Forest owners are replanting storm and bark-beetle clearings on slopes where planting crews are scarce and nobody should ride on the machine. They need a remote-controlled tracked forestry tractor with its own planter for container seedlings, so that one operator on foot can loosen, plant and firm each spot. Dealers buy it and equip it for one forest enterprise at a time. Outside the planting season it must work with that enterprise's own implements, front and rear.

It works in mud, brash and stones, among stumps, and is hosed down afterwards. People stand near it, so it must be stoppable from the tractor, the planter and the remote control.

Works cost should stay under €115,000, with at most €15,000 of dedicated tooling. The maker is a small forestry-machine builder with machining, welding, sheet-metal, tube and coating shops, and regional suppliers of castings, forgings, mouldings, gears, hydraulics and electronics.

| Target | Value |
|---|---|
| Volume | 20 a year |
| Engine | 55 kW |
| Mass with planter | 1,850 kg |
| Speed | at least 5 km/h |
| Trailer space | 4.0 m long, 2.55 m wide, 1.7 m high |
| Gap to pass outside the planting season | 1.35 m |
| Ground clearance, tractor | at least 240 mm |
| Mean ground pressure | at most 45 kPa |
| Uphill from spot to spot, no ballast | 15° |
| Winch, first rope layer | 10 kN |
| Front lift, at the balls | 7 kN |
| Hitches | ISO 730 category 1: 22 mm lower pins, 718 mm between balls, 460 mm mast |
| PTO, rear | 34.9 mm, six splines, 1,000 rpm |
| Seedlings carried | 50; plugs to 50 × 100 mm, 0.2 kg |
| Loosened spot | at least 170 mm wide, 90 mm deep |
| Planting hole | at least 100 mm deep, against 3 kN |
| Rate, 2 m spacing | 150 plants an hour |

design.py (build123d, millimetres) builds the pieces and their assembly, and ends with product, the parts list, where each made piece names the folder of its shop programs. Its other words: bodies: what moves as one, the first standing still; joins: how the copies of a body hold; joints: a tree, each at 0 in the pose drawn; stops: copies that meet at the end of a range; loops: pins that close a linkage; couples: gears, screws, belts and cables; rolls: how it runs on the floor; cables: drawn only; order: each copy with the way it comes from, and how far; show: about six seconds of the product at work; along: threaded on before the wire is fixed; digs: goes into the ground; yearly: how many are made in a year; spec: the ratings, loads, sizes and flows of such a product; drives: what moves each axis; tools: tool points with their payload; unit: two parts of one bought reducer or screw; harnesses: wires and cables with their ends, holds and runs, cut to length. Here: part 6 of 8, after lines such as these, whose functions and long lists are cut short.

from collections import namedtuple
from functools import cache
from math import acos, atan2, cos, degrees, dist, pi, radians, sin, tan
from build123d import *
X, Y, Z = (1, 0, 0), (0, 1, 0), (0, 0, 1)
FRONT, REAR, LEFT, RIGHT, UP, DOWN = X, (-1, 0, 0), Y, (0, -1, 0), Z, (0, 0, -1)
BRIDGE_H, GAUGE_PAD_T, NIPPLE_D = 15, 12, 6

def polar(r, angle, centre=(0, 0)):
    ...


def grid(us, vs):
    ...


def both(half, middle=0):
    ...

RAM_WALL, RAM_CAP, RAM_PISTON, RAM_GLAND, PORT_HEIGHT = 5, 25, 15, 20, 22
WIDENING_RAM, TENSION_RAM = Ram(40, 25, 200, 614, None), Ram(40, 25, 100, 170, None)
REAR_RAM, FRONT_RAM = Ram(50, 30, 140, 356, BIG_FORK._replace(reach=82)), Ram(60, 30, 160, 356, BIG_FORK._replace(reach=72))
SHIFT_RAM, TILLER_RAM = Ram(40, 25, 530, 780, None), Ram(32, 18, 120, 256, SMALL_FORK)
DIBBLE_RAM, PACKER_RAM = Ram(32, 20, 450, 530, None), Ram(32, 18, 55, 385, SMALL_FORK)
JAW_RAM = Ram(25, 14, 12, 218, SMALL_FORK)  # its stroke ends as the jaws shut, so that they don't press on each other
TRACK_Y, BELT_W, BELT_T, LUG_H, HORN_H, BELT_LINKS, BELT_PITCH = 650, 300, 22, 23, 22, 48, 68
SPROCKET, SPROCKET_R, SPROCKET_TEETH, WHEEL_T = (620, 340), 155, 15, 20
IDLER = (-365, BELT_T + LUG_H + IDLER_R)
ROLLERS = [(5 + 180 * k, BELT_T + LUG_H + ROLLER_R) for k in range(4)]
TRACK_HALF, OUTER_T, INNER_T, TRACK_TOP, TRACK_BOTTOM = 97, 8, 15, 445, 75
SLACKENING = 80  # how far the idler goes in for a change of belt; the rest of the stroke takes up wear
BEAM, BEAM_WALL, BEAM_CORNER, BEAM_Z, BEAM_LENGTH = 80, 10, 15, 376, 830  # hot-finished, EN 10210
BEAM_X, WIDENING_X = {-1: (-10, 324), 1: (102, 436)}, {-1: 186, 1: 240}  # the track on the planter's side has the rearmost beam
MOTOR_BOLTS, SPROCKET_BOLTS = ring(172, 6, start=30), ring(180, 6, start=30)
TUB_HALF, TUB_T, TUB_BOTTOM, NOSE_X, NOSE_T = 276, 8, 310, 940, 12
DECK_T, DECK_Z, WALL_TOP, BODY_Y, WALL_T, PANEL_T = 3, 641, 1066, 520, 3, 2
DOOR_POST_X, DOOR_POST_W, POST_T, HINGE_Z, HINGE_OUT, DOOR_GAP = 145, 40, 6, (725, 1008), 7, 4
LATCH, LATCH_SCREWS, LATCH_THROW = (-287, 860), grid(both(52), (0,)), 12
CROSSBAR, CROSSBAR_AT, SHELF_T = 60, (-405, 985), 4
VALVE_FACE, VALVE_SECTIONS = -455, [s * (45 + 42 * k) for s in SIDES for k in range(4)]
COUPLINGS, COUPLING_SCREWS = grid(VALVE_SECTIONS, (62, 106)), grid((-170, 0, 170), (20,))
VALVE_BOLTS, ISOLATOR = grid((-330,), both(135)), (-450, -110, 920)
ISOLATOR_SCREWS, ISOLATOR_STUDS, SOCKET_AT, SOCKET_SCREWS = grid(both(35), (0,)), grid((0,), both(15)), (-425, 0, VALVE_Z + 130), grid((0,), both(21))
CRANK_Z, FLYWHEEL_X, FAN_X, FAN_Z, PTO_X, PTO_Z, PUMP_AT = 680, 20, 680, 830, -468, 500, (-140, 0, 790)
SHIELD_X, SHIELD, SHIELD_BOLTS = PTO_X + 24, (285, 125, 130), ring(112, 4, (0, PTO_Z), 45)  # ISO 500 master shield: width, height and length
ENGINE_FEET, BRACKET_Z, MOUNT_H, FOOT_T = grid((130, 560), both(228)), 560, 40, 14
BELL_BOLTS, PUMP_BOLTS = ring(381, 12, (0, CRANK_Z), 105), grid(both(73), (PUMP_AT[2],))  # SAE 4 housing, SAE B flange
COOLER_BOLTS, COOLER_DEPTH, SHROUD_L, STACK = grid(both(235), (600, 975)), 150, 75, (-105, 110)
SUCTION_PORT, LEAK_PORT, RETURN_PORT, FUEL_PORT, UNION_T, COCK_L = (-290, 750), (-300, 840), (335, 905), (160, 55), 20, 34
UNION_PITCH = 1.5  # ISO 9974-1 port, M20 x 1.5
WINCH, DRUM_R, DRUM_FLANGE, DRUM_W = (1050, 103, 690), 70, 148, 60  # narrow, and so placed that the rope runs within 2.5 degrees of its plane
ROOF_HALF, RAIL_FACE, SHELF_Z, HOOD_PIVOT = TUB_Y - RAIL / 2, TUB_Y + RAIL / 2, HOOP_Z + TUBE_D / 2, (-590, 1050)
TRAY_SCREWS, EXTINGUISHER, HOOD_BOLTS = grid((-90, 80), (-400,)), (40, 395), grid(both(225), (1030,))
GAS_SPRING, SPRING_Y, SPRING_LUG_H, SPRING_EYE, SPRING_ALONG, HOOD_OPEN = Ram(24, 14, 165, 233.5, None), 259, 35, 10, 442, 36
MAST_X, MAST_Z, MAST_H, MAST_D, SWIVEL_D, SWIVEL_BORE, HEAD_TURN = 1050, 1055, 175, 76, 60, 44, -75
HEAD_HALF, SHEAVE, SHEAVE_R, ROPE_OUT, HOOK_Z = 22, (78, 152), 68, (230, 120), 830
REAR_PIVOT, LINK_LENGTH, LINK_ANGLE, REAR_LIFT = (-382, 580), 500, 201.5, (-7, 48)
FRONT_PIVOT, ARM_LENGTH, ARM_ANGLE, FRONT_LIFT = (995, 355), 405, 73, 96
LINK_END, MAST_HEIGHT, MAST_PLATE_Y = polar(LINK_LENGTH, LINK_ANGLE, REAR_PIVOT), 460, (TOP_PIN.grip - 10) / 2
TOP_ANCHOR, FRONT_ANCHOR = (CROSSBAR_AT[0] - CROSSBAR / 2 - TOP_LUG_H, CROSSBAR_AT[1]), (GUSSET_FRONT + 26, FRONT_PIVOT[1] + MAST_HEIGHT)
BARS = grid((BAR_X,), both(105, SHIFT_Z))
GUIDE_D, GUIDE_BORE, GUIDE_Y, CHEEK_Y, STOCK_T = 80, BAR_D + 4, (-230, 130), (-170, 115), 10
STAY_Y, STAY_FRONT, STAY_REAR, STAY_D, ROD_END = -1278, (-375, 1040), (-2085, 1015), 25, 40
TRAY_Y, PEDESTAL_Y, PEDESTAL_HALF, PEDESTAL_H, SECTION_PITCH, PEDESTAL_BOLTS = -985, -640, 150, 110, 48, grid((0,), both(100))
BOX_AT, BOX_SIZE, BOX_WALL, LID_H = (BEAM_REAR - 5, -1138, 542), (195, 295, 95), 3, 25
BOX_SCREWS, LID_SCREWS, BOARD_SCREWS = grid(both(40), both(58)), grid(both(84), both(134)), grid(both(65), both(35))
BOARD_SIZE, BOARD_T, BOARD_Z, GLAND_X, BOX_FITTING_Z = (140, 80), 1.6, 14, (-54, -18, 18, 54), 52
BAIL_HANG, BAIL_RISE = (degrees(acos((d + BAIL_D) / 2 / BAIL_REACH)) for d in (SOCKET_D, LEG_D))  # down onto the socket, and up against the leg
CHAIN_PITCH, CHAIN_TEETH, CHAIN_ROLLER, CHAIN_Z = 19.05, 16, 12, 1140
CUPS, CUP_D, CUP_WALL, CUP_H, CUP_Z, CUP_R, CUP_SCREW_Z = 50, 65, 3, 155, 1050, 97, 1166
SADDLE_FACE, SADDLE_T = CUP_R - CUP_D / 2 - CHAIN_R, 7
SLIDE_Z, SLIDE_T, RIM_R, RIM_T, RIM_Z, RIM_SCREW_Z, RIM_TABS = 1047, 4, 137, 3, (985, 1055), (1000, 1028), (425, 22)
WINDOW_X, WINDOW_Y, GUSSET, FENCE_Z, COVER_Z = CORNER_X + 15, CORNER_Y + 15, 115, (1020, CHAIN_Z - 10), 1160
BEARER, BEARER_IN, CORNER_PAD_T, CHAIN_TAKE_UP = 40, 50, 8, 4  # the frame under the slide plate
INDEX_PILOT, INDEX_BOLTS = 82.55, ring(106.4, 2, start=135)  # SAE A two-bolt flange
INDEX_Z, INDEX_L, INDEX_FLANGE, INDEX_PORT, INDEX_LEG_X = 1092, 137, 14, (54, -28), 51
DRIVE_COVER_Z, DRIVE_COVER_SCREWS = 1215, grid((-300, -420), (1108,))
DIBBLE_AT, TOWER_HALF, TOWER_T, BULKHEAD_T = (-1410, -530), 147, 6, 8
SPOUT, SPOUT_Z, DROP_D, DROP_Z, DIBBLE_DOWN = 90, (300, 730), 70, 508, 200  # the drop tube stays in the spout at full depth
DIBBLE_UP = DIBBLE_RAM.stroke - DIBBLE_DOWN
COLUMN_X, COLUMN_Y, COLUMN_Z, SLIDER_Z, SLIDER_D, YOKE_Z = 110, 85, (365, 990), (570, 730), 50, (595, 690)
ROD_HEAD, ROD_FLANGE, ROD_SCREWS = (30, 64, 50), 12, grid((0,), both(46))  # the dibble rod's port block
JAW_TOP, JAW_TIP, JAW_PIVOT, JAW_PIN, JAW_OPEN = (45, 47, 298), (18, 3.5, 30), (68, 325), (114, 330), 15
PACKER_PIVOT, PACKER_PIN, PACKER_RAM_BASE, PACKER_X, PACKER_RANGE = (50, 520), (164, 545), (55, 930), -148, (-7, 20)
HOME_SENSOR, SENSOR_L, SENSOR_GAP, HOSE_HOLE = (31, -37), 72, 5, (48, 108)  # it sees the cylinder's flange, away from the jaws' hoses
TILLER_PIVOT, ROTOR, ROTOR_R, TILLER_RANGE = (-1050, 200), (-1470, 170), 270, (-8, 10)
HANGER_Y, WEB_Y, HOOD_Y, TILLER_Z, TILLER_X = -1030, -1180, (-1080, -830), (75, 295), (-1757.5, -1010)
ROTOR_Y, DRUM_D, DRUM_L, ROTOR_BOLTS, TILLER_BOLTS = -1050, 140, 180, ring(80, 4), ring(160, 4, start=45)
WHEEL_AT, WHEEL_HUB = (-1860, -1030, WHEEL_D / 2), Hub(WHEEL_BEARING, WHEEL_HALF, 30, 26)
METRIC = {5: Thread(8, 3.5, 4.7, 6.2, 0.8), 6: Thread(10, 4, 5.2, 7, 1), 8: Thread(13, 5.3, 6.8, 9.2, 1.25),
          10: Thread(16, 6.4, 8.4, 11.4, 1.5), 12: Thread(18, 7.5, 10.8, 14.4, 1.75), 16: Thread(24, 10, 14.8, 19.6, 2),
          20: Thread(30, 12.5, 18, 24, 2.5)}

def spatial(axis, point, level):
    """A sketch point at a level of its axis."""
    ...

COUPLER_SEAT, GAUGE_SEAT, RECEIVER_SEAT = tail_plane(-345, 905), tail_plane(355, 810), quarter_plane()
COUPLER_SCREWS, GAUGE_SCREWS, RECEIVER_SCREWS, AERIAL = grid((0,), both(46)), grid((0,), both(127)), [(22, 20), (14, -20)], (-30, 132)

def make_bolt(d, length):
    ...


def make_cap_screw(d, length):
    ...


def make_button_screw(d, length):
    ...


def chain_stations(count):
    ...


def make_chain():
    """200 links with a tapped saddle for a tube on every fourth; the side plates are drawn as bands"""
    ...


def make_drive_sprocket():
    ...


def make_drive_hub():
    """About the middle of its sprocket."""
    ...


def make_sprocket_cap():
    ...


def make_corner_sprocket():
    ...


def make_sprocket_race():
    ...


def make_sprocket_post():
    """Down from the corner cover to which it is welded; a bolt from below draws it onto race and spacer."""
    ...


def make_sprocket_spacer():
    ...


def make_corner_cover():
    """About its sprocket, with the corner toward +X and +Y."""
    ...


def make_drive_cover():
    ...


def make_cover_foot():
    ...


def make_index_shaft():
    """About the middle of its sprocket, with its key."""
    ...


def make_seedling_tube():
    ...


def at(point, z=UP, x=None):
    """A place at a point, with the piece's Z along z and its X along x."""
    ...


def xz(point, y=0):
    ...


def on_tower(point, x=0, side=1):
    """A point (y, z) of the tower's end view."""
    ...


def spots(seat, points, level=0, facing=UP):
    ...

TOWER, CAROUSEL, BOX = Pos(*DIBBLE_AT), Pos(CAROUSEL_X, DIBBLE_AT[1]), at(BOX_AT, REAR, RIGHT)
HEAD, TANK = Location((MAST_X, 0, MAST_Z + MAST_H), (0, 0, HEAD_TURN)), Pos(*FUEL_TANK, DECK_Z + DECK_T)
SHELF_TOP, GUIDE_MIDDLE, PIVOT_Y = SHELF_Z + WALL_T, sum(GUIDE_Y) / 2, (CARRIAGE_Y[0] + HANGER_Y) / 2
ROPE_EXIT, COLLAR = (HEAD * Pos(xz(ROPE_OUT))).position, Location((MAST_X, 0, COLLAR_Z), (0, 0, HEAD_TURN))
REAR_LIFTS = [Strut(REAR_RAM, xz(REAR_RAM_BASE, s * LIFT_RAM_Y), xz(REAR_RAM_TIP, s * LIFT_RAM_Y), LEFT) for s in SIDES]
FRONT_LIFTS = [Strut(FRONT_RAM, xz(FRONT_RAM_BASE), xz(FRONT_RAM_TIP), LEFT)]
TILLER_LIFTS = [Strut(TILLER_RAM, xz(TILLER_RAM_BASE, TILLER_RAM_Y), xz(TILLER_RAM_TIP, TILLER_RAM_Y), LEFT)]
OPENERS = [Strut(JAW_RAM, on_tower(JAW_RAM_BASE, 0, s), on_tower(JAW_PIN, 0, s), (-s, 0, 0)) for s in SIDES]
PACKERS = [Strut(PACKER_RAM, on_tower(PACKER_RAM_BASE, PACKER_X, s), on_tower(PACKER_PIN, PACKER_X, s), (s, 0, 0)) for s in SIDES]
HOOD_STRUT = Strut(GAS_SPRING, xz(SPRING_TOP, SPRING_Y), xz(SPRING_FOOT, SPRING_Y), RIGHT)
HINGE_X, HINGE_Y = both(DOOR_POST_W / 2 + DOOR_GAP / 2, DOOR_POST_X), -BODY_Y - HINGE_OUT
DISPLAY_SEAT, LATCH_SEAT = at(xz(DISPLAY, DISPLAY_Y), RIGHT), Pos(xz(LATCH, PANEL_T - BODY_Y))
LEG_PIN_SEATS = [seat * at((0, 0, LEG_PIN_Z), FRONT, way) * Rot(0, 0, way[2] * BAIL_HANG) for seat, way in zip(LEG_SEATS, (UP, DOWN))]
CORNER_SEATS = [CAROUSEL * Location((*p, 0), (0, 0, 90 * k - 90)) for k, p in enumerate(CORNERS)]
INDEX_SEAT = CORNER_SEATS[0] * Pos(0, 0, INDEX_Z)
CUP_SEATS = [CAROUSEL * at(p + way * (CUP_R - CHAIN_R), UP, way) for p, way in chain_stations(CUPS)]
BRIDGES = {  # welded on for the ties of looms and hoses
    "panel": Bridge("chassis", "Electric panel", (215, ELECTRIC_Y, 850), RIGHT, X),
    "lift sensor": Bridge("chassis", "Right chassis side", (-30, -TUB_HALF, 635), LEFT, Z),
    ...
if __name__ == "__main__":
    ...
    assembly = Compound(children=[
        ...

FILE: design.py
        *[p * make_cap_screw(12, 25) for p in spots(INDEX_SEAT, INDEX_BOLTS, -INDEX_FLANGE, DOWN)],  # Flange screw
        CORNER_SEATS[0] * Pos(0, 0, CHAIN_Z) * make_index_shaft(),  # Index shaft-1
        CORNER_SEATS[0] * Pos(0, 0, CHAIN_Z) * make_drive_sprocket(),  # Drive sprocket-1
        CORNER_SEATS[0] * Pos(0, 0, CHAIN_Z) * make_drive_hub(),  # Drive hub-1
        CORNER_SEATS[0] * Pos(0, 0, CHAIN_Z + 5) * make_sprocket_cap(),  # Sprocket cap-1
        CORNER_SEATS[0] * Pos(0, 0, CHAIN_Z + 5 + SHELF_T) * make_bolt(8, 20),  # Bracket bolt
        *[seat * make_sprocket_spacer() for seat in CORNER_SEATS[1:]],  # Sprocket spacer
        *[seat * Pos(0, 0, CHAIN_Z) * make_sprocket_race() for seat in CORNER_SEATS[1:]],  # Sprocket race
        *[seat * Pos(0, 0, CHAIN_Z) * make_corner_sprocket() for seat in CORNER_SEATS[1:]],  # Corner sprocket
        *[seat * at((0, 0, COVER_Z), DOWN) * make_sprocket_post() for seat in CORNER_SEATS[1:]],  # Sprocket post
        *[seat * Pos(0, 0, COVER_Z) * make_corner_cover() for seat in CORNER_SEATS[1:]],  # Corner cover
        *[seat * at((0, 0, SLIDE_Z - SLIDE_T - CORNER_PAD_T), DOWN) * make_bolt(10, 80) for seat in CORNER_SEATS[1:]],  # Post bolt
        CAROUSEL * make_drive_cover(),  # Drive cover-1
        CAROUSEL * Pos(WINDOW_X - BULKHEAD_T, 0, 0) * make_cover_foot(),  # Cover foot-1
        *[CAROUSEL * at((WINDOW_X - BULKHEAD_T - PANEL_T, y, z), REAR) * make_button_screw(6, 10) for y, z in DRIVE_COVER_SCREWS],  # Panel screw
        CAROUSEL * Pos(0, 0, CHAIN_Z) * make_chain(),  # Chain-1
        *[seat * Pos(0, 0, CUP_Z) * make_seedling_tube() for seat in CUP_SEATS],  # Seedling tube
        *[seat * at((CUP_WALL - CUP_D / 2 + 0.35, 0, CUP_SCREW_Z), FRONT) * make_button_screw(5, 10) for seat in CUP_SEATS],  # Tube screw
    ])


# ======================================================================================================== the product
def copies(text):
    """Copies by name: "Crossbar, Big lug 3, Roof rail 1-2, Roller bolt 1-7/2" (every second); a bare name is its first copy."""
    found = []
    for item in text.split(","):
        name, _, numbers = item.strip().rpartition(" ")
        if item.strip().startswith("@"):
            found.append(item.strip())
        elif numbers[0].isdigit():
            span, _, step = numbers.partition("/")
            found += [f"{name}-{k}" for k in range(int(span.split("-")[0]), int(span.split("-")[-1]) + 1, int(step or 1))]
        else:
            found.append(item.strip() + "-1")
    return found


def share(k, count):
    """The numbers of the k-th set of that many copies."""
    return f"{count * (k - 1) + 1}-{count * k}"


def made(material, finish, names):
    return {n.strip(): {"folder": n.strip().lower().replace(" ", "_"), "material": material, "finish": finish} for n in names.split(",")}


def standard(size, names):
    return {n.strip(): {"bought": size} for n in names.split(",")}


def locked(size, names):
    return standard(size + " with thread lock", names)


def unit(what, finish, grams, *threads, material="steel"):
    return {"bought": what, "finish": finish, "material": material, "grams": grams, "threads": [t for some in threads for t in some]}


def threaded(axis, d, points, start, end, pitch=None, male=False):
    return [{"male": male, "d": d, "pitch": pitch or METRIC[d].pitch, "from": spatial(axis, p, start), "to": spatial(axis, p, end)} for p in points]


def cylinder(name, ram, barrel_grams, rod_grams, valves="holding valve"):
    what = f"hydraulic cylinder {ram.bore}/{ram.rod} x {ram.stroke}, 200 bar, with {valves}"
    base = [] if ram.fork or ram is DIBBLE_RAM else threaded(Z, 12, CENTRE, 0, RAM_CAP - 3)
    tip = [] if ram.fork else threaded(Z, 10, ROD_SCREWS, 0, -ROD_FLANGE) if ram is DIBBLE_RAM else threaded(Z, 12, CENTRE, 0, -26)
    return {f"{name} barrel": unit(what, GREY, barrel_grams, base), f"{name} rod": unit(what, "chrome", rod_grams, tip)}


GREY, TURQUOISE, BLACK, ZINC, CENTRE = "#a4aab1 paint", "#12b5b0 paint", "#1d1f22 paint", "zinc steel", [(0, 0)]
S235, S355, DC01, WEAR = "mild steel S235", "structural steel S355", "steel DC01", "wear steel 450 HB"
ENGINE = "diesel engine 55 kW, 4 cylinders, 2.9 l, with starter, alternator, exhaust treatment, heat shield and reversible fan"
GEARBOX = "pump and PTO gearbox 2.6:1 with wet clutch, SAE 4"
FINAL_DRIVE = "hydraulic two-speed travel motor with planetary gearbox, spring brake and speed encoder, 2000 N m"
WINCH_UNIT, SHEAVE_UNIT = "hydraulic winch 10 kN with orbital motor, planetary gear and brake", "rope sheave 136 on a sealed bearing"
INDEX_MOTOR, TILLER_MOTOR = "hydraulic orbital motor 50 cm3, SAE A flange, shaft 25", "hydraulic orbital wheel motor 200 cm3"
IDLER_UNIT, HINGE_UNIT, LATCH_UNIT = "idler sprocket 12B, 16 teeth, on a sealed bearing", "steel hinge 50", "flush slam latch with sprung slide"
SPRING_UNIT = "gas spring 14/28 x 165, 1900 N, with eyes; it locks when fully out"
SENSED, FLOATING = "holding valve and stroke sensor 0.5 to 4.5 V", "open ports and stroke sensor 0.5 to 4.5 V"
BARREL_THREAD, UNION_THREAD = threaded(Z, 22, CENTRE, 0, -16, 1.5, True), threaded(Z, 20, CENTRE, 0, -UNION_T, UNION_PITCH, True)
SADDLE_THREADS = [{"male": False, "d": 5, "pitch": METRIC[5].pitch, "from": mouth, "to": mouth - way * SADDLE_T}
                  for p, way in chain_stations(CUPS) for mouth in [p + way * SADDLE_FACE + (0, 0, CUP_SCREW_Z - CHAIN_Z)]]

PIECES = {
    **made(S355, GREY, """Right chassis side, Left chassis side, Front plate, Guide sleeve, Crossbar, Top link lug, Big lug, Small lug, Rope mast,
        Right track plate, Left track plate, Outer track plate, Sliding beam, Tension anchor, Fork leg, Fork key, Fork yoke, Idler hub, Wheel hub, Rock tube, Rock boss,
        Lower link, Front arm, Rear lever, Front lever, Hitch beam, Mast plate, Right stock cheek, Left stock cheek, Hitch lug, Shift guide, Cross beam,
        Right end plate, Left end plate, Tiller hanger, Tower side, Bulkhead, Top shelf, Bottom shelf, Packer shelf, Dibble yoke, Dibble slider,
        Jaw lug, Jaw lever, Packer hub, Packer lever, Tiller pivot, Widening pad, Mast beam, Mast shelf, Mast gusset, Swivel stop, Lift tube, Lift lever, Front bearer,
        Side bearer, Rear bearer, Corner pad, Wheel bracket, Wheel arm, Stand leg, Spout, Packer plate, Packer rib, Packer bridge, Packer tube, Chain rail,
        Tiller beam, Right hood side, Link rib, Roller saddle, Anchor plate"""),
    **made(S235, GREY, """Belly plate, Valve shelf, Engine bracket, Sill tube, Right deck, Left deck, Tail panel, Oil tank skin, Oil tank wall,
        Oil tank lid, Tank union, Filler neck, Door post, Panel post, Electric panel, Display stand, Port pad, Fuel tank floor, Battery tray,
        Tie bridge, Sill cap, Hood boss, Gauge pad, Track top, Idler cover, Tensioner cover, Right skirt, Left skirt, Hose tray, Outrigger, Stand, Stand brace, Stand gusset, Stay arm,
        Valve pedestal, Leg socket, Parking leg, Leg foot, Box plate, Hose conduit, Drop tube, Slide plate, Stay gusset,
        Long fence, Short fence, Rim tab, Rim half, Sprocket post, Left hood side, Tiller hood, Motor guard, Wheel rim, Gearbox cradle, Side boss,
        Access ring, Access cover, Fuel neck"""), **made(S235, "steel", "Suction pipe, Return pipe, Tank baffle"),  # bare, in oil
    **made(DC01, GREY, "Nose panel, Rear door, Door field, Front door, Vent panel, Recess plate, Fuel tank wall, Fuel tank lid, Roof grille, Tray, Tray back, Hood hatch, Wheel dish"),
    **made(DC01, "#d5d9de paint", "Corner cover, Drive cover, Cover foot"),
    **made(S355, TURQUOISE, "Roof rail, Rail cheek, Hood foot, Lifting eye, Swivel, Head cheek, Head back, Rope guide"),
    **made(S235, TURQUOISE, "Hood hoop, Rail cap, Right shelf, Left shelf"),
    **made(DC01, TURQUOISE, "Rear roof, Front roof, Right duct half, Left duct half, Coaming, Rail web, Web backing, Shoulder panel"),
    **made(S355, BLACK, "Idler, Rotor drum, Rotor flange, Rotor disc"),
    **made(WEAR, BLACK, "Track sprocket, Tine"),
    **made(WEAR, "#565b63 paint", "Dibble jaw"), **made(WEAR, GREY, "Right packer, Left packer"),
    **made(S235, ZINC, "Battery clamp, Shaft cap, Swivel collar, Front stay spacer, Rear stay spacer, Sprocket spacer"),
    **made("steel C45", "blackened steel", "Track roller"),
    **made("steel C45", ZINC, "Roller axle, Idler axle, Wheel axle, Drive sprocket"),
    **made("alloy steel 42CrMo4", ZINC, "Big pin, Small pin, Link pin, Top pin, Hood pin, Packer pin"),
    **made("hardened shaft steel", "chrome", "Hitch shaft, Tiller shaft, Shift bar, Dibble column"),
    **made("phosphor bronze", "bronze", "Pivot bush, Shift bush, Sleeve liner, Beam shoe"),
    **made("aluminium 6063-T6", "aluminium", "Seedling tube, Stay"),
    **made("FR4", "green plastic", "Planter board"),
    **made(S355, GREY, "Anchor lug, Tower web, Tower brace, Index seat, Index leg, Spring lug, Short beam, Beam web, Arm rib"), **made(S235, GREY, "Post web, PTO shield"),
    **made(S355, ZINC, "Drive hub"), **made(S235, ZINC, "Sprocket cap, Slide shim"),
    **made(S355, TURQUOISE, "Inner cheek"), **made(DC01, TURQUOISE, "Hoop cap, Roof side"), **made(DC01, GREY, "Vent grille, Coupling plate"), **made(S355, GREY, "Fork rail"),
    **cylinder("Widening", WIDENING_RAM, 2000, 2400), **cylinder("Tension", TENSION_RAM, 1400, 630, "reducing, relief and bleed valves"),
    **cylinder("Rear lift", REAR_RAM, 3000, 2250, SENSED), **cylinder("Front lift", FRONT_RAM, 3700, 2500), **cylinder("Shift", SHIFT_RAM, 3800, 3000, SENSED),
    **cylinder("Tiller", TILLER_RAM, 1400, 640, FLOATING), **cylinder("Dibble", DIBBLE_RAM, 3200, 2200, "holding valve on its hollow rod"),
    **cylinder("Jaw", JAW_RAM, 750, 400), **cylinder("Packer", PACKER_RAM, 1160, 890, "holding and shock relief valves"),
    "Engine": unit(ENGINE, "#3a3d42 paint", 228000, threaded(X, 10, BELL_BOLTS, FLYWHEEL_X, FLYWHEEL_X + 24), material="cast iron"),
    "Fan": unit(ENGINE, "black plastic", 3500, material="PA6-GF30"),
    "Engine mount": unit("bonded anti-vibration mount 64 x 40, M12", "black rubber", 350, threaded(Z, 12, CENTRE, 0, 18), threaded(Z, 12, CENTRE, MOUNT_H, MOUNT_H - 18)),
    "Gearbox": unit(GEARBOX, "#3a3d42 paint", 40000, threaded(X, 12, PUMP_BOLTS, PUMP_AT[0], PUMP_AT[0] + 24),
                    threaded(X, 8, SHIELD_BOLTS, SHIELD_X, SHIELD_X + FOOT_T), material="cast iron"),
    "Crankshaft": unit(ENGINE, "steel", 46000), "Input shaft": unit(GEARBOX, "steel", 3600), "PTO shaft": unit(GEARBOX, "steel", 15100),
    "Pump group": unit("axial piston pumps, two for travel and one of 96 l/min at 300 bar, 12 V control", BLACK, 42000, material="cast iron"),
    "Cooler": unit("cooler pack for water and oil, with sealing rim and debris screen", BLACK, 24000, threaded(X, 8, COOLER_BOLTS, 0, -20), material="aluminium"),
    "Air cleaner": unit("dry air cleaner 170", "black plastic", 2500, threaded(Z, 8, grid(both(50), (0,)), 0, 20), material="PA6-GF30"),
    "Carrier valves": unit("hydraulic valve block, 8 sections, one with proportional pressure limit, CAN actuators 12 V", BLACK, 22000, threaded(Z, 8, VALVE_BOLTS, 0, 18),
                           threaded(Z, 5, [(SOCKET_AT[0], y) for _, y in SOCKET_SCREWS], 130, 118), threaded(X, 6, COUPLING_SCREWS, VALVE_FACE, VALVE_FACE + 12)),
    "Planter valves": unit("hydraulic valve block, 7 sections, one with seat valves and float, CAN actuators 12 V", BLACK, 14000, threaded(Z, 8, PEDESTAL_BOLTS, 0, 18)),
    "Multi-coupler": unit("flat-face multi-coupler, 2 x 19 mm", ZINC, 4200),
    "Suction cock": unit("shut-off cock DN 38, flanged, with its O-ring", ZINC, 1100),
    "Return filter": unit("spin-on return filter 150 l/min with bypass, flanged, with its O-ring", BLACK, 1900, material="aluminium"),
    "Tank cock": unit("shut-off cock M20 x 1.5 with bonded seal", ZINC, 220, UNION_THREAD),
    "Drain plug": unit("magnetic drain plug M20 x 1.5 with bonded seal", ZINC, 85, UNION_THREAD),
    "Access gasket": unit("flange gasket 156 x 110 x 2, oil-resistant fibre", "black plastic", 30, material="fibre"),
    "Plus terminal": unit("battery post clamp with slow fuse 400 A and insulating cover", "#d02030 plastic", 160, material="brass"),
    "Minus terminal": unit("battery post clamp", ZINC, 110, material="brass"),
    "Implement socket": unit("feed-through socket Deutsch DT, 8 poles, with a cap that bridges both stop channels and ends the bus with 120 ohm", "black plastic", 45, material="PA6-GF30"),
    "First aid case": unit("first aid case DIN 13164", "#e6eaee plastic", 700, material="PP"),
    "Fuel pickup": unit("fuel standpipe M20 x 1.5 with strainer, return port and bonded seal", ZINC, 330, UNION_THREAD),
    "Level gauge": unit("oil level gauge, 254 between screws", "black plastic", 200, material="PA6"),
    "Gauge screw": unit("hollow screw M10 x 25 with seals", ZINC, 24, threaded(Z, 10, CENTRE, -10, -25, male=True)),
    "Grease nipple": unit("grease nipple DIN 71412 A M6", ZINC, 3, threaded(Z, NIPPLE_D, CENTRE, 0, -6, male=True)),
    "PTO cap": unit("clip-on guard cap for a PTO stub", "black plastic", 70, material="HDPE"),
    "Battery pad": unit("self-adhesive rubber pad 30 x 30 x 10", "black rubber", 11, material="rubber EPDM"),
    "Weld nut": unit("weld nut DIN 929 M6", GREY, 3, threaded(Z, 6, CENTRE, 0, 5)),
    "Cradle nut": unit("weld nut DIN 929 M8", GREY, 6, threaded(Z, 8, CENTRE, 0, 6.5)),
    "Tiller motor nut": unit("weld nut DIN 929 M12", GREY, 16, threaded(Z, 12, CENTRE, 0, 10)),
    "Sensor nut": unit("lock nut M18 x 1", ZINC, 9, threaded(Z, 18, CENTRE, 0, 5, 1)),
    "Inner ring": unit("ball bearing 6306-2RS C3", "steel", 110), "Outer ring": unit("ball bearing 6306-2RS C3", "steel", 240),
    "Wheel inner ring": unit("ball bearing 6205-2RS C3", "steel", 40), "Wheel outer ring": unit("ball bearing 6205-2RS C3", "steel", 90),
    "Hub seal": unit("shaft seal DIN 3760 AS 35 x 72 x 10", "black rubber", 30, material="rubber NBR"),
    "Wheel seal": unit("shaft seal DIN 3760 AS 30 x 52 x 10", "black rubber", 18, material="rubber NBR"),
    "Roller sleeve": unit("hardened sleeve IR 30 x 35 x 30", "steel", 59), "Idler sleeve": unit("hardened sleeve IR 30 x 35 x 20", "steel", 39),
    "Wheel sleeve": unit("hardened sleeve IR 25 x 30 x 26", "steel", 44), "Ball end": unit("weld-in ball end, category 1", GREY, 500),
    "Filler cap": unit("clamp-on filler cap 60 with breather", "black plastic", 110, material="PA6"),
    "Battery": unit("lead-acid starter battery 12 V 74 Ah", "black plastic", 17500, material="PP"),
    "Controller": unit("sealed safety controller 12 V, CAN, with tilt sensor", "aluminium", 1200, material="aluminium"),
    "Fuse box": unit("sealed fuse box 12 V, with two force-guided relays 40 A", "black plastic", 600, material="PA6-GF30"),
    "Display": unit("machine display 12 V, CAN with 120 ohm terminator", "#55575c plastic", 600, material="PC"),
    "Receiver": unit("radio receiver 12 V, CAN, with two stop relays", "black plastic", 500, threaded(Z, 8, RECEIVER_SCREWS, -WALL_T, -WALL_T - 20), material="PA6-GF30"),
    "Transmitter": unit("radio transmitter with two joysticks and a stop key", "#33343c plastic", 900, material="PA6-GF30"),
    "Stop button": unit("emergency stop button 22 mm, two opening contacts 10 A", "#d02030 plastic", 70, BARREL_THREAD, material="PA6"),
    "Stop guard": unit("guard collar for a stop button 22 mm", "black plastic", 20, material="PA6"),
    "Key switch": unit("starter key switch 22 mm, 12 V", "black plastic", 80, BARREL_THREAD, material="PA6"),
    "Isolator": unit("battery isolator switch 12 V 400 A, 900 A cranking, two M10 studs", "#d02030 plastic", 260, material="PA6"),
    "Beacon": unit("LED beacon 12 V 3 W", "#d9541e plastic", 120, BARREL_THREAD, material="PC"),
    "Panel nut": unit("panel nut M22 x 1.5", ZINC, 12, threaded(Z, 22, CENTRE, 0, 5, 1.5)),
    **{nut: unit("panel nut M16 x 1.5", ZINC, 8, threaded(Z, 16, CENTRE, 0, 5, 1.5)) for nut in ("Gland nut", "Aerial nut")},
    "Aerial": unit("folding whip aerial 433 MHz", "black plastic", 90, threaded(Z, 16, CENTRE, 0, -12, 1.5, True), material="PA6"),
    "Control box": unit("enclosure 195 x 295 x 120 IP66, base with brass inserts", "#e6eaee plastic", 700, threaded(Z, 5, LID_SCREWS, BOX_SIZE[2], BOX_SIZE[2] - 16),
                        threaded(Z, 3, BOARD_SCREWS, BOARD_Z, BOARD_Z - 9, 0.5), threaded(Z, 6, BOX_SCREWS, 0, 13), material="PC"),
    "Box lid": unit("enclosure 195 x 295 x 120 IP66, lid with gasket", "#e6eaee plastic", 320, material="PC"),
    "Proximity sensor": unit("inductive sensor M18, 12 mm on all metals, PNP, 10 to 30 V", "#12a5b0 plastic", 70, threaded(Z, 18, CENTRE, 10, SENSOR_L - 10, 1, True), material="brass"),
    "Sensor box": unit("sensor distribution box IP67, 4 x M12, with its cable", "black plastic", 90, material="PA6-GF30"),
    "Hatch handle": unit("recessed pull handle 90 x 62", "black plastic", 35, material="PA6"),
    "Extinguisher": unit("fire extinguisher 2 kg in its bracket", "#d4203a paint", 3800),
    "Winch": unit(WINCH_UNIT, GREY, 16000), "Winch drum": unit(WINCH_UNIT, "steel", 14000),
    "Sheave hub": unit(SHEAVE_UNIT, "steel", 400), "Sheave": unit(SHEAVE_UNIT, ZINC, 2200),
    "Rope hook": unit("rope hook 1 t with swaged ferrule", "#b02030 paint", 600),
    "Travel motor": unit(FINAL_DRIVE, BLACK, 16000, threaded(Z, 12, MOTOR_BOLTS, -TRACK_HALF, -72), material="cast iron"),
    "Travel hub": unit(FINAL_DRIVE, "#33363b paint", 16000, threaded(Z, 12, SPROCKET_BOLTS, -WHEEL_T / 2, -30)),
    "Rubber track": unit("rubber track 300 x 68 x 48, with steel cords and cores", "black rubber", 62000, material="rubber"),
    "Top link": unit("turnbuckle top link, category 1", "#2b3542 paint", 3200),
    "Rod end": unit("rod end M12", ZINC, 130, threaded(Z, 12, CENTRE, ROD_END - 1, ROD_END + 22, male=True)),
    "Leg pin": unit("tube pin 10 x 60 with ring", ZINC, 66), "Pin bail": unit("spring bail for a tube pin 10 x 60", ZINC, 18, material="spring steel"),
    "Stand pin": unit("ball-lock pin 10 x 40 with ring", ZINC, 68),
    "Index motor": unit(INDEX_MOTOR, GREY, 5000),
    "Index shaft": unit(INDEX_MOTOR, "steel", 560, threaded(Z, 8, CENTRE, 4.5, -14)),
    "Sprocket race": unit(IDLER_UNIT, "steel", 90), "Corner sprocket": unit(IDLER_UNIT, ZINC, 450),
    "Chain": unit("roller chain 12B-1, 200 links, with 50 tapped lugs", "blackened steel", 6200, SADDLE_THREADS),
    "Tiller motor": unit(TILLER_MOTOR, GREY, 12000, material="cast iron"),
    "Tiller hub": unit(TILLER_MOTOR, "steel", 2800, threaded(Z, 12, ROTOR_BOLTS, ROTOR_Y - WEB_Y, 109)),
    "Fixed leaf": unit(HINGE_UNIT, GREY, 45), "Door leaf": unit(HINGE_UNIT, GREY, 55),
    "Gas spring barrel": unit(SPRING_UNIT, BLACK, 380), "Gas spring rod": unit(SPRING_UNIT, "chrome", 290),
    "Spring screw": unit("shoulder screw ISO 7379 10 x 10, M8, with thread lock", "blackened steel", 20, threaded(Z, 8, CENTRE, -SPRING_EYE / 2, -SPRING_EYE / 2 - STOCK_T, male=True)),
    "Latch case": unit(LATCH_UNIT, BLACK, 160, threaded(Y, 5, LATCH_SCREWS, 0, 6.5), material="zinc"), "Latch slide": unit(LATCH_UNIT, BLACK, 50, material="zinc"),
    **standard("GLAND M16", "Gland"), **standard("ISO4017 M12x35 with nylon patch", "Hood bolt"),
    **locked("ISO4017 M8x12", "Idler cover bolt, Track cover bolt, Track plate bolt"), **locked("ISO4017 M8x16", "Mounting bolt"),
    **locked("ISO4017 M16x20", "Skirt bolt"), **locked("ISO4762 M6x14", "Liner screw"), **standard("ISO10642 M6x16 with nylon patch", "Shoe screw"),
    **locked("ISO4017 M6x16", "Access bolt"), **standard("ISO4762 M5x12 with nylon patch", "Socket screw"),
    **locked("ISO4017 M8x25", "Foot bolt"), **locked("ISO4017 M8x30", "Dibble bolt"), **locked("ISO4017 M10x20", "Plate bolt"),
    **locked("ISO4017 M10x30", "Bell bolt, Wheel bolt"), **locked("ISO4017 M10x80", "Post bolt"),
    **locked("ISO4017 M12x20", "Mount bolt, Side bolt"), **locked("ISO4017 M12x25", "Flange bolt, Shaft bolt"),
    **locked("ISO4017 M12x30", "Engine bolt, Widening bolt, Roller bolt, Shift bolt"), **locked("ISO4017 M20x40", "Bar bolt"),
    **locked("ISO4017 M12x35", "Travel motor bolt, Tension bolt, Column bolt, Tiller motor bolt"), **locked("ISO10642 M10x30", "Fork screw"),
    **locked("ISO4762 M5x10", "Hinge screw"), **locked("ISO4762 M6x20", "Coupler screw"), **locked("ISO4762 M5x25", "Sensor box screw"),
    **locked("ISO4762 M10x25", "Rod screw"), **standard("ISO4017 M10x30", "Tine bolt"), **standard("ISO7040 M10", "Tine nut"),
    **locked("ISO4762 M12x20", "Collar screw"), **locked("ISO4762 M12x25", "Flange screw"), **locked("ISO4762 M12x35", "Pump screw"),
    **locked("ISO4762 M12x40", "Sprocket screw"), **locked("ISO7380 M5x8", "Latch screw"), **locked("ISO7380 M6x12", "Tray screw"),
    **locked("ISO7380 M6x10", "Panel screw, Rim screw"), **locked("ISO7380 M5x10", "Tube screw"),
    **standard("ISO4762 M6x16 with nylon patch", "Unit screw"), **standard("ISO4762 M3x8 with nylon patch", "Board screw"),
    **locked("ISO4017 M8x20", "Bracket bolt"), **standard("ISO4017 M8x20", "Deck bolt"),
    **standard("ISO4017 M12x70", "Sheave bolt, Rear stay bolt"), **standard("ISO4017 M12x90", "Front stay bolt"), **standard("ISO4762 M5x30", "Lid screw"),
    **standard("ISO7380 M5x16", "Handle screw"), **standard("ISO7380 M6x12", "Grille screw"), **standard("ISO7040 M5", "Handle nut"),
    **standard("ISO7040 M6", "Grille nut"), **standard("ISO7040 M8", "Deck nut"), **standard("ISO7040 M12", "Hood pin nut, Lock nut, Small pin nut"),
    **standard("ISO7040 M16", "Top pin nut, Link pin nut"), **standard("ISO7040 M20", "Big pin nut, Packer pin nut"),
}

# ---- Weldments: MAG fillets, stitched on thin sheet and unbroken on tanks. Hubs, guides and bosses are welded on close mandrels, which keep
# their bores round and in line; each weldment is powder coated as a whole, with its fits masked.
# Each row: what is set in the jig, the way it comes from, and what it is welded to.
HANDS = [(1, "right", RIGHT, LEFT), (2, "left", LEFT, RIGHT)]  # number, name, outboard, inboard
BRIDGE_ROWS = {name: [(f"Tie bridge {k}", b.up, b.on, 30) for k, b in enumerate(BRIDGES.values(), 1) if b.weldment == name] for name in ("chassis", "hood", "carriage", "dibble")}
TUB, STOCK_PLATES = "Right chassis side, Left chassis side", "Mast plate 1-2, Right stock cheek, Left stock cheek"
TRACK_FRAMES = [("Right track plate", "Sliding beam 1-2", []), ("Left track plate", "Sliding beam 3", [
    ("Short beam", RIGHT, "Left track plate"), ("Beam web", LEFT, "Short beam, Left track plate, Track top 2, Outer track plate 2")])]
WELDMENTS = {
    "chassis": [
        ("Right chassis side", None, ""), ("Guide sleeve 1-4", LEFT, TUB), ("Belly plate", LEFT, TUB), ("Front plate", LEFT, TUB), ("Crossbar", LEFT, TUB),
        ("Left chassis side", LEFT, ""), ("Big lug 1-2", UP, "Guide sleeve 1-3/2"), ("Big lug 3", UP, "Guide sleeve 4"), ("Top link lug 1-2", REAR, "Crossbar"),
        ("Valve shelf", UP, "Crossbar"), ("Engine bracket 1-3/2", UP, "Right chassis side"), ("Engine bracket 2-4/2", UP, "Left chassis side"),
        ("Right deck", RIGHT, "Right chassis side"), ("Left deck", LEFT, "Left chassis side"), ("Sill tube 1", DOWN, "Right deck"), ("Sill tube 2", DOWN, "Left deck"),
        ("Tail panel", UP, "Right deck, Right chassis side"), ("Oil tank wall", UP, "Left deck, Left chassis side"),
        ("Tank union 1, Port pad 1", RIGHT, "Oil tank wall", 40), ("Port pad 2", FRONT, "Oil tank wall", 40), ("Tank union 3", DOWN, "Left deck"),
        ("Suction pipe, Return pipe", LEFT, "Oil tank wall"), ("Tank baffle", LEFT, "Oil tank wall, Left deck"),
        ("Oil tank skin", LEFT, "Left deck, Left chassis side, Oil tank wall"), ("Oil tank lid", UP, "Oil tank skin, Oil tank wall"), ("Filler neck, Access ring", UP, "Oil tank lid"),
        ("Nose panel 1", UP, "Right deck"), ("Nose panel 2", UP, "Left deck"), ("Panel post 1", UP, "Right deck, Nose panel 1"),
        ("Panel post 2", UP, "Left deck, Nose panel 2"), ("Panel post 3", UP, "Left deck, Oil tank wall"), ("Door post, Electric panel, Display stand", UP, "Right deck"),
        ("Post web", UP, "Door post, Right deck, Right chassis side"), ("Spring lug 1", FRONT, "Crossbar", 100),
        ("Battery tray", UP, "Left deck"), ("Mast beam", FRONT, f"Front plate, {TUB}"), ("Mast shelf", FRONT, "Front plate"),
        ("Mast gusset 1-2", FRONT, "Front plate, Mast shelf, Mast beam"), ("Swivel stop", FRONT, "Mast shelf"), ("Rope mast", UP, "Mast shelf"),
        ("Anchor plate", FRONT, "Mast gusset 1-2"), ("Anchor lug 1-2", FRONT, "Anchor plate"),
        ("Side boss 1", RIGHT, "Right chassis side"), ("Side boss 2", LEFT, "Left chassis side"),
        ("Widening pad 1", LEFT, "Left chassis side"), ("Widening pad 2", RIGHT, "Right chassis side"), ("Weld nut 1-4", LEFT, "Electric panel", 20),
        ("Weld nut 5-6", LEFT, "Display stand", 20), ("Weld nut 7-8", COUPLER_SEAT.y_dir, "Tail panel"),
        ("Sill cap 1-2", DOWN, "Sill tube 1"), ("Sill cap 3-4", DOWN, "Sill tube 2"), ("Hood boss 1-2", UP, "Right chassis side"),
        ("Hood boss 3-4", UP, "Left chassis side"), ("Gauge pad", REAR, "Oil tank skin"), *BRIDGE_ROWS["chassis"]],
    "fuel tank": [
        ("Fuel tank floor", None, ""), ("Fuel tank wall 1", UP, "Fuel tank floor"), ("Fuel tank wall 2", UP, "Fuel tank floor, Fuel tank wall 1"),
        ("Fuel tank lid", UP, "Fuel tank wall 1-2"), ("Fuel neck, Tank union 2", UP, "Fuel tank lid")],
    "cradle": [("Gearbox cradle", None, ""), ("Cradle nut 1-4", UP, "Gearbox cradle")],
    "rear door": [("Rear door", None, ""), ("Door field", RIGHT, "Rear door")],
    "vent panel": [("Vent panel", None, ""), ("Recess plate, Vent grille", RIGHT, "Vent panel")],
    "hood": [
        ("Hood hoop", None, ""), ("Hoop cap 1-2", REAR, "Hood hoop"),
        ("Rail cheek 1", (-0.8, 0.6, 0), "Roof rail 1, Hood hoop"), ("Rail cheek 2", (-0.8, -0.6, 0), "Roof rail 2, Hood hoop"),
        ("Roof rail 1-2", UP, "Hood hoop"), ("Rear roof", UP, "Roof rail 1-2"), ("Front roof", UP, "Roof rail 1-2, Rear roof"),
        *(row for k in (1, 2) for row in (
            (f"Inner cheek {k}", REAR, f"Roof rail {k}"), (f"Rail cap {k}", REAR, f"Rail cheek {k}, Inner cheek {k}"), (f"Roof side {k}", UP, f"Roof rail {k}, Rear roof"))),
        ("Hood foot 1", DOWN, "Roof rail 1"), ("Hood foot 2", DOWN, "Roof rail 2"), ("Lifting eye 1-2", UP, "Roof rail 1"), ("Lifting eye 3-4", UP, "Roof rail 2"),
        ("Right duct half", UP, "Rear roof"), ("Left duct half", UP, "Rear roof, Right duct half"), ("Right shelf, Left shelf", UP, "Hood hoop"),
        ("Shoulder panel", UP, "Hood hoop, Roof rail 1"), ("Rail web", UP, "Left shelf, Roof rail 2"), ("Coaming", UP, "Left shelf"),
        ("Tray back", UP, "Right shelf, Roof rail 1"), ("Weld nut 9-10", DOWN, "Right shelf"), ("Weld nut 11-12", DOWN, "Left shelf"),
        ("Web backing", DOWN, "Rail web"), ("Spring lug 2", DOWN, "Roof rail 2"), *BRIDGE_ROWS["hood"]],
    "rope head": [("Swivel", None, ""), ("Head back", UP, "Swivel"), ("Head cheek 1-2", UP, "Swivel, Head back"), ("Rope guide", DOWN, "Head cheek 1-2")],
    **{f"{side} track frame": [
        (plate, None, ""), (beams, inboard, plate), *short, (f"Tension anchor {k}, Track top {k}, Roller saddle {2 * k - 1}", outboard, plate),
        (f"Fork rail {2 * k - 1}", outboard, f"Tension anchor {k}"), (f"Fork rail {2 * k}", outboard, f"Sliding beam {2 * k - 1}"),
        (f"Outer track plate {k}", outboard, f"{beams}, Tension anchor {k}, Track top {k}, Fork rail {share(k, 2)}"), (f"Roller saddle {2 * k}", DOWN, f"Outer track plate {k}")]
       for (k, side, outboard, inboard), (plate, beams, short) in zip(HANDS, TRACK_FRAMES)},
    **{f"{side} fork": [
        (f"Fork yoke {k}", None, ""), (f"Fork leg {share(k, 2)}", UP, f"Fork yoke {k}"), *((f"Fork key {n}", UP, f"Fork leg {n}") for n in (2 * k - 1, 2 * k))]
       for k, side, *_ in HANDS},
    **{f"{side} idler": [(f"Idler {k}", None, ""), (f"Idler hub {k}", LEFT, f"Idler {k}")] for k, side, *_ in HANDS},
    "rear arms": [
        ("Rock tube 1", None, ""), *(row for k, _, outboard, _ in HANDS for row in (
            (f"Rock boss {k}", outboard, "Rock tube 1"), (f"Rear lever {k}, Lower link {k}", outboard, f"Rock boss {k}"),
            (f"Link rib {k}", xz(polar(1, LINK_ANGLE - 90)), f"Lower link {k}, Rock boss {k}"), (f"Ball end {k}", outboard, f"Lower link {k}")))],
    "front arms": [
        ("Rock tube 2", None, ""), ("Front lever", LEFT, "Rock tube 2"), *(row for k, _, outboard, _ in HANDS for row in (
            (f"Rock boss {k + 2}", outboard, "Rock tube 2"), (f"Front arm {k}", outboard, f"Rock boss {k + 2}"),
            (f"Arm rib {k}", xz(polar(1, ARM_ANGLE - 90)), f"Front arm {k}, Rock boss {k + 2}"), (f"Ball end {k + 2}", outboard, f"Front arm {k}")))],
    "headstock": [
        ("Hitch beam", None, ""), (STOCK_PLATES, LEFT, "Hitch beam"), ("Shift guide 1-2", LEFT, STOCK_PLATES),
        ("Hitch lug 2, Hitch lug 1", RIGHT, "Hitch beam"), ("Hitch lug 3-4", LEFT, "Hitch beam")],
    "carriage": [
        ("Cross beam", None, ""), ("Tiller hanger", RIGHT, "Cross beam"), ("Right end plate", RIGHT, "Cross beam"), ("Left end plate", LEFT, "Cross beam"),
        ("Tower side 1-2, Small lug 1", REAR, "Cross beam"), ("Box plate", REAR, "Cross beam, Right end plate"),
        ("Hose tray, Valve pedestal", UP, "Cross beam"), ("Stay arm, Leg socket 1", RIGHT, "Right end plate"), ("Stay gusset", FRONT, "Cross beam, Stay arm"),
        ("Outrigger, Stand brace", LEFT, "Left end plate"),
        ("Stand", LEFT, "Outrigger, Stand brace"), ("Stand gusset 1-2", UP, "Stand, Outrigger"), ("Top shelf", UP, "Tower side 1-2"),
        ("Tower web", REAR, "Tower side 1-2, Cross beam"), ("Tower brace", UP, "Tower side 2, Cross beam"),
        ("Bulkhead", REAR, "Tower side 1-2, Tower brace"), ("Packer bridge, Hose conduit", REAR, "Bulkhead"),
        ("Slide plate", UP, "Bulkhead, Tower side 1-2"), ("Drop tube, Rim tab 1-12", DOWN, "Slide plate"), ("Long fence, Short fence 1-2", UP, "Slide plate"),
        ("Chain rail", UP, "Bulkhead"),
        *((f"Front bearer {k}", DOWN, f"Slide plate, Tower side {k}, Side bearer {k}", 200) for k in (1, 2)),
        ("Side bearer 1-2", DOWN, "Slide plate, Rear bearer"), ("Rear bearer", DOWN, "Slide plate"),
        *((f"Corner pad {k}", DOWN, f"Slide plate, Side bearer {n}, {across}") for k, n, across in (
            (1, 2, "Front bearer 2"), (2, 2, "Rear bearer"), (3, 1, "Rear bearer"))),
        ("Index leg 1-2", UP, "Slide plate"), ("Index seat", UP, "Index leg 1-2"), *BRIDGE_ROWS["carriage"]],
    "drive sprocket": [("Drive hub", None, ""), ("Drive sprocket", UP, "Drive hub")],
    "dibble": [
        ("Spout", None, ""), ("Dibble yoke 1-2", UP, "Spout"), ("Dibble slider 1-2", UP, "Dibble yoke 1-2"), ("Small lug 2-3", DOWN, "Dibble yoke 1"),
        ("Jaw lug 1-4", DOWN, "Spout"), *BRIDGE_ROWS["dibble"]],
    **{f"{side} jaw": [(f"Dibble jaw {k}", None, ""), (f"Jaw lever {k}", outboard, f"Dibble jaw {k}")] for k, side, outboard, _ in HANDS},
    "packer bracket": [
        ("Packer plate", None, ""), ("Packer shelf", REAR, "Packer plate"), ("Packer rib", REAR, "Packer plate, Packer shelf"), ("Small lug 4-5", REAR, "Packer shelf")],
    **{f"{side} packer": [(f"Packer hub {k}", None, ""), (f"Packer lever {k}", REAR, f"Packer hub {k}"), (f"{side.title()} packer", DOWN, ""),
                          (f"Packer tube {k}", REAR, f"Packer lever {k}, {side.title()} packer")]
       for k, side, *_ in HANDS},
    **{f"corner cover {k}": [(f"Corner cover {k}", None, ""), (f"Sprocket post {k}", DOWN, f"Corner cover {k}")] for k in (1, 2, 3)},
    **{f"leg {k}": [(tube, None, ""), (f"Leg foot {k}", DOWN, tube)] for k, tube in enumerate(("Parking leg 1", "Parking leg 2", "Stand leg"), 1)},

    "tiller": [
        ("Tiller beam", None, ""), ("Tiller motor nut 1-4", LEFT, "Tiller beam"), ("Lift tube", LEFT, "Tiller beam"), ("Right hood side", LEFT, "Tiller beam, Lift tube"),
        ("Tiller pivot", LEFT, "Tiller beam, Right hood side"), ("Lift lever", LEFT, "Lift tube"),
        ("Tiller hood", LEFT, "Right hood side"), ("Left hood side", LEFT, "Tiller hood"),
        ("Motor guard", RIGHT, "Tiller beam"), ("Wheel bracket", REAR, "Tiller beam, Right hood side")],
    "rotor": [("Rotor flange", None, ""), ("Rotor drum", LEFT, "Rotor flange"), ("Rotor disc 1-2", LEFT, "Rotor drum")],
    "gauge wheel": [("Wheel hub", None, ""), ("Wheel dish 1-2", FRONT, "Wheel hub"), ("Wheel rim", FRONT, "Wheel dish 1-2")],
    "drive cover": [("Drive cover", None, ""), ("Cover foot", DOWN, "Drive cover")],
    "wheel arm": [("Wheel arm", None, ""), ("Leg socket 2", REAR, "Wheel arm")],
}


def joined(how, these, those):
    return [[a, b, how] for a in copies(these) for b in copies(those)]


def welded(*names):
    return ", ".join(row[0] for name in names for row in WELDMENTS[name])


Wheel = namedtuple("Wheel", "hub axle outer inner seal sleeve")  # the last four are pairs


def track_wheel(hub, kind, k, pair):
    return Wheel(f"{hub} {k}", f"{kind} axle {k}", *(f"{name} {share(pair, 2)}" for name in ("Outer ring", "Inner ring", "Hub seal")), f"{kind} sleeve {share(k, 2)}")


WHEELS = [*(track_wheel("Track roller", "Roller", k, k) for k in range(1, 9)), *(track_wheel("Idler hub", "Idler", k, 8 + k) for k in (1, 2)),
          Wheel("Wheel hub", "Wheel axle", *(f"Wheel {name} 1-2" for name in ("outer ring", "inner ring", "seal", "sleeve")))]
BUSH_HOUSINGS = copies("Rock boss 1-4, Tiller pivot, Tiller pivot, Dibble slider 1, Dibble slider 1, Dibble slider 2, Dibble slider 2")
JOINS = [
    *(j for rows in WELDMENTS.values() for row in rows if row[2] for j in joined("weld", row[0], row[2])),
    *joined("weld", "Door leaf 1-2", "Rear door"), *joined("weld", "Door leaf 3-4", "Front door"),
    *(j for w in WHEELS for j in joined("press", f"{w.outer}, {w.seal}", w.hub)),
    *(j for w in WHEELS for j in joined("glue", f"{w.inner}, {w.sleeve}", w.axle)),
    *([f"Pivot bush-{k}", seat, "press"] for k, seat in enumerate(BUSH_HOUSINGS, 1)),
    *joined("press", "Shift bush 1-3/2", "Shift guide 1"), *joined("press", "Shift bush 2-4/2", "Shift guide 2"),
    ["Filler cap-1", "Filler neck-1", "clamp"], ["Filler cap-2", "Fuel neck-1", "clamp"], ["PTO cap-1", "Gearbox-1", "clamp"],
    *joined("clamp", "Plus terminal, Minus terminal", "Battery"),
    *([f"Pin bail-{k}", f"Leg pin-{k}", "snap"] for k in (1, 2)), ["Stand pin-1", "Stand-1", "snap"],  # the stand's pin locks by its balls
    *joined("glue", "Battery pad 1-2", "Battery clamp"), *joined("rests", "Transmitter, First aid case", "Tray"),
    *joined("rests", "Chain", "Long fence, Short fence 1-2, Chain rail"),
]

# ---- Pivoting cylinders: name, piece, number, place, the body that carries the barrel, the body that the rod moves
LINKED_RAMS = [
    *((f"{side} lift", "Rear lift", k, REAR_LIFTS[k - 1], "frame", "rear arms") for k, side, *_ in HANDS),
    ("front lift", "Front lift", 1, FRONT_LIFTS[0], "frame", "front arms"), ("tiller lift", "Tiller", 1, TILLER_LIFTS[0], "carriage", "tiller"),
    *((f"{side} jaw", "Jaw", k, OPENERS[k - 1], "dibble", f"{side} jaw") for k, side, *_ in HANDS),
    *((f"{side} packer", "Packer", k, PACKERS[k - 1], "carriage", f"{side} packer") for k, side, *_ in HANDS),
    ("gas spring", "Gas spring", 1, HOOD_STRUT, "hood", "frame"),
]


def pinned(pin, numbers):
    return f"{pin} {numbers}, {pin} nut {numbers}"


def track_bodies(k, side):
    return {
        f"{side} track": f"""{welded(side + " track frame")}, Widening rod {k}, Widening bolt {2 * k}, Travel motor {k}, Travel motor bolt {share(k, 6)},
            Roller axle {share(k, 4)}, Roller bolt {share(k, 8)}, Inner ring {share(k, 8)}, Roller sleeve {share(k, 8)}, Beam shoe {share(k, 6)}, Shoe screw {share(k, 12)},
            Slide shim {share(k + 2, 6)}, Skirt bolt {share(k, 3)}, Track plate bolt {share(k, 4)}, Tension barrel {k}, Tension bolt {2 * k}, Idler cover {share(k, 2)},
            Idler cover bolt {share(k, 6)}, Tensioner cover {k}, {side.title()} skirt, Track cover bolt {share(k, 9)}, Rubber track {k}""",
        f"{side} sprocket": f"Travel hub {k}, Track sprocket {k}, Sprocket screw {share(k, 6)}",
        f"{side} fork": f"""{welded(side + " fork")}, Fork screw {share(k, 2)}, Idler axle {k}, Inner ring {share(8 + k, 2)}, Idler sleeve {share(k, 2)},
            Tension rod {k}, Tension bolt {2 * k - 1}""",
        f"{side} idler": f"{welded(side + ' idler')}, Outer ring {share(8 + k, 2)}, Hub seal {share(8 + k, 2)}",
    }


# The rubber tracks, and the chain with its tubes, run round with their sprockets; they are listed with the frames that carry them
# The front door swings on its hinges once its two screws are out; it is listed with the frame
# The three legs slide down one step once their pins are out; they are listed with the carriage and the tiller
BODIES = {
    "frame": welded("chassis"), **track_bodies(1, "right"), **track_bodies(2, "left"),
    **{f"roller {k}": f"Track roller {k}, Outer ring {share(k, 2)}, Hub seal {share(k, 2)}" for k in range(1, 9)},
    "fan": "Fan", "crankshaft": "Crankshaft, Input shaft", "PTO": "PTO shaft", "winch drum": "Winch drum", "sheave": "Sheave", "hook": "Rope hook",
    "rope head": f"{welded('rope head')}, Sheave hub, Sheave bolt, Lock nut, Swivel collar, Collar screw",
    "door": "Rear door, Door field, Door leaf 1-2, Latch case, Latch screw 1-2", "latch": "Latch slide",
    "hood": f"""{welded("hood")}, Roof grille, Grille screw 1-2, Grille nut 1-2, Tray, Tray screw 1-2, Transmitter, First aid case, Extinguisher, Unit screw 7-8,
        Stop button 1, Stop guard, Key switch, Panel nut 1-2, Spring screw 1""", **{f"{side} hood bolt": f"Hood bolt {k}" for k, side, *_ in HANDS},
    "front arms": f"{welded('front arms')}, Pivot bush 3-4, Grease nipple 2, {pinned('Big pin', 6)}",
    "rear arms": f"{welded('rear arms')}, Pivot bush 1-2, Grease nipple 1, {pinned('Big pin', '2-4/2')}", "top link": "Top link",
    "headstock": f"{welded('headstock')}, Shift bush 1-4, Grease nipple 3-4, Shift rod, Shift bolt 1, {pinned('Link pin', '1-2')}, {pinned('Top pin', 2)}",
    "carriage": f"""{welded("carriage", "packer bracket", "leg 1", "leg 3", "corner cover 1", "corner cover 2", "corner cover 3")}, Shift bar 1-2, Bar bolt 1-4, Shift barrel, Shift bolt 2,
        Stay, Rod end 1-2, Front stay spacer, Rear stay spacer, Front stay bolt, Rear stay bolt, Lock nut 2-3, Planter valves, Mounting bolt 7-8, Stand pin,
        Control box, Unit screw 9-12, Planter board, Board screw 1-4, Beacon, Stop button 2, Panel nut 3-4, Gland 1-5, Gland nut 1-5, Box lid, Lid screw 1-4,
        Bottom shelf, Bracket bolt 5-8, Proximity sensor 1-3, Sensor nut 1-3, Sensor box, Sensor box screw 1-2, Plate bolt 1-4, Bracket bolt 9-14,
        Dibble column 1-2, Column bolt 1-4, Dibble rod, Rod screw 1-2, {pinned("Small pin", 1)}, {pinned("Small pin", "7-9/2")},
        {pinned("Packer pin", "1-2")}, Rim half 1-2, Rim screw 1-24, Index motor, Flange screw 9-10, Sprocket spacer 1-3, Sprocket race 1-3, Post bolt 1-3,
        Drive cover, Cover foot, Panel screw 17-18, Chain, Seedling tube 1-{CUPS}, Tube screw 1-{CUPS}, Tiller shaft, Shaft cap 5-6, Shaft bolt 5-6""",
    "drive sprocket": "Index shaft, Drive sprocket, Drive hub, Sprocket cap, Bracket bolt 15", **{f"corner sprocket {k}": f"Corner sprocket {k}" for k in (1, 2, 3)},
    "dibble": f"{welded('dibble')}, Pivot bush 7-10, Grease nipple 5-6, Dibble barrel, Dibble bolt 1-2, {pinned('Small pin', '3-5/2')}, {pinned('Small pin', '11-12')}",
    **{f"{side} jaw": f"{welded(side + ' jaw')}, {pinned('Small pin', 2 + 2 * k)}" for k, side, *_ in HANDS},
    **{f"{side} packer": f"{welded(side + ' packer')}, Grease nipple {7 + k}, {pinned('Small pin', 6 + 2 * k)}" for k, side, *_ in HANDS},
    "tiller": f"""{welded("tiller", "wheel arm", "leg 2")}, Pivot bush 5-6, Hood hatch, Panel screw 10-16, Hatch handle, Handle screw 1-2, Handle nut 1-2,
        Tiller motor, Tiller motor bolt 1-4,
        {pinned("Small pin", 2)}, Plate bolt 5-6, Wheel axle, Wheel inner ring 1-2, Wheel sleeve 1-2, Wheel bolt 1-2, Grease nipple 7""",
    "rotor": f"{welded('rotor')}, Tiller hub, Flange bolt 5-8, Tine 1-6, Tine bolt 1-12, Tine nut 1-12", "gauge wheel": f"{welded('gauge wheel')}, Wheel outer ring 1-2, Wheel seal 1-2",
    **{f"leg pin {k}": f"Leg pin {k}, Pin bail {k}" for k in (1, 2)},
    **{f"{name} {part}": f"{piece} {part} {k}" for name, piece, k, *_ in LINKED_RAMS for part in ("barrel", "rod")},
}


def joint(kind, name, on, moves, point, axis, span=None, **more):
    return {"name": name, "type": kind, "on": on, "moves": moves, "at": point, "axis": axis, **({"range": span} if span else {}), **more}


def hinge(*given, **more):
    return joint("hinge", *given, **more)


def slide(*given, **more):
    return joint("slide", *given, **more)


def track_joints(k, side, outboard):
    y = outboard[1] * TRACK_Y
    return [
        slide(f"{side} widening", "frame", f"{side} track", (BEAM_X[outboard[1]][0], 0, BEAM_Z), outboard, (-WIDENING_RAM.stroke, 0)),
        hinge(f"{side} drive", f"{side} track", f"{side} sprocket", xz(SPROCKET, y), Y),
        slide(f"{side} tensioner", f"{side} track", f"{side} fork", xz(IDLER, y), X, (0, SLACKENING)),
        hinge(f"{side} idler", f"{side} fork", f"{side} idler", xz(IDLER, y), Y),
        *(hinge(f"roller {n}", f"{side} track", f"roller {n}", xz(p, y), Y) for n, p in enumerate(ROLLERS, 4 * k - 3)),
    ]


def ram_joints(name, strut, carrier):
    along = Vector(strut.tip) - Vector(strut.base)
    shut = strut.ram.closed - along.length
    return [hinge(f"{name} trunnion", carrier, f"{name} barrel", strut.base, strut.axis),
            slide(f"{name} stroke", f"{name} barrel", f"{name} rod", strut.base, along.normalized(), (shut, shut + strut.ram.stroke))]


HEAD_SIDE, HEAD_RANGE, BOLT_OUT = (*polar(1, HEAD_TURN + 90), 0), both(90, -HEAD_TURN), 21 * 360
JOINTS = [
    *(j for k, side, outboard, _ in HANDS for j in track_joints(k, side, outboard)),
    hinge("fan", "frame", "fan", (FAN_X, 0, FAN_Z), X), hinge("PTO", "frame", "PTO", (PTO_X, 0, PTO_Z), X),
    hinge("crankshaft", "frame", "crankshaft", (FLYWHEEL_X, 0, CRANK_Z), X), hinge("winch", "frame", "winch drum", WINCH, REAR),
    hinge("rope head", "frame", "rope head", HEAD.position, Z, HEAD_RANGE, holds_by="load", after={"winch": -240}),  # the hook is wound up over the drum first
    hinge("sheave", "rope head", "sheave", (HEAD * Pos(xz(SHEAVE))).position, HEAD_SIDE),
    joint("cord", "rope", "rope head", "hook", ROPE_EXIT, DOWN, (-400, 600)),  # as far as the hook hangs free; the drum holds 70 m
    hinge("door", "frame", "door", (HINGE_X[0], HINGE_Y, HINGE_Z[0]), Z, (0, 180), after={"latch": LATCH_THROW}, holds_by=["Latch slide-1", "Tail panel-1"]),
    slide("latch", "door", "latch", LATCH_SEAT.position, X, (0, LATCH_THROW), holds_by=["Latch case-1", "Latch slide-1"]),
    *(joint("screw", f"{side} hood bolt", "frame", f"{side} hood bolt", (NOSE_X, *HOOD_BOLTS[k - 1]), X, (0, BOLT_OUT), pitch=METRIC[12].pitch, comes_out=True)
      for k, side, *_ in HANDS),
    hinge("hood", "frame", "hood", xz(HOOD_PIVOT), RIGHT, (0, HOOD_OPEN), after={f"{side} hood bolt": BOLT_OUT for _, side, *_ in HANDS},
          holds_by=["Gas spring barrel-1", "Gas spring rod-1"]),
    hinge("front lift", "frame", "front arms", xz(FRONT_PIVOT), Y, (0, FRONT_LIFT)),
    hinge("rear lift", "frame", "rear arms", xz(REAR_PIVOT), Y, REAR_LIFT),
    hinge("hitch pins", "rear arms", "headstock", xz(LINK_END), Y), hinge("top link", "frame", "top link", xz(TOP_ANCHOR), Y),
    slide("side shift", "headstock", "carriage", xz(BARS[0]), Y, (0, SHIFT_RAM.stroke)),
    hinge("carousel", "carriage", "drive sprocket", (CORNER_SEATS[0] * Pos(0, 0, CHAIN_Z)).position, Z),
    *(hinge(f"corner {k}", "carriage", f"corner sprocket {k}", (CORNER_SEATS[k] * Pos(0, 0, CHAIN_Z)).position, Z) for k in (1, 2, 3)),
    slide("dibble", "carriage", "dibble", on_tower((COLUMN_Y, YOKE_Z[0]), COLUMN_X), Z, (-DIBBLE_DOWN, DIBBLE_UP)),
    *(hinge(f"{side} jaw", "dibble", f"{side} jaw", on_tower(JAW_PIVOT, 0, s), (s, 0, 0), (0, JAW_OPEN)) for _, side, (_, s, _), _ in HANDS),
    *(hinge(f"{side} packer", "carriage", f"{side} packer", on_tower(PACKER_PIVOT, PACKER_X, s), (-s, 0, 0), PACKER_RANGE, after={"dibble": DIBBLE_UP})
      for _, side, (_, s, _), _ in HANDS),
    hinge("tiller lift", "carriage", "tiller", xz(TILLER_PIVOT, PIVOT_Y), Y, TILLER_RANGE),
    hinge("rotor", "tiller", "rotor", xz(ROTOR, ROTOR_Y), Y), hinge("gauge wheel", "tiller", "gauge wheel", WHEEL_AT, X),
    *(hinge(f"leg pin {k}", body, f"leg pin {k}", LEG_PIN_SEATS[k - 1].position, axis, (0, BAIL_HANG + BAIL_RISE), holds_by="hand")
      for k, body, axis in ((1, "carriage", REAR), (2, "tiller", LEFT))),
    *(j for name, _, _, strut, carrier, _ in LINKED_RAMS for j in ram_joints(name, strut, carrier)),
]


def drive(name, by, rated, peak, speed, brake=True):
    return {"joint": name, "by": copies(by), "rated": rated, "peak": peak, "speed": speed, "brake": brake}
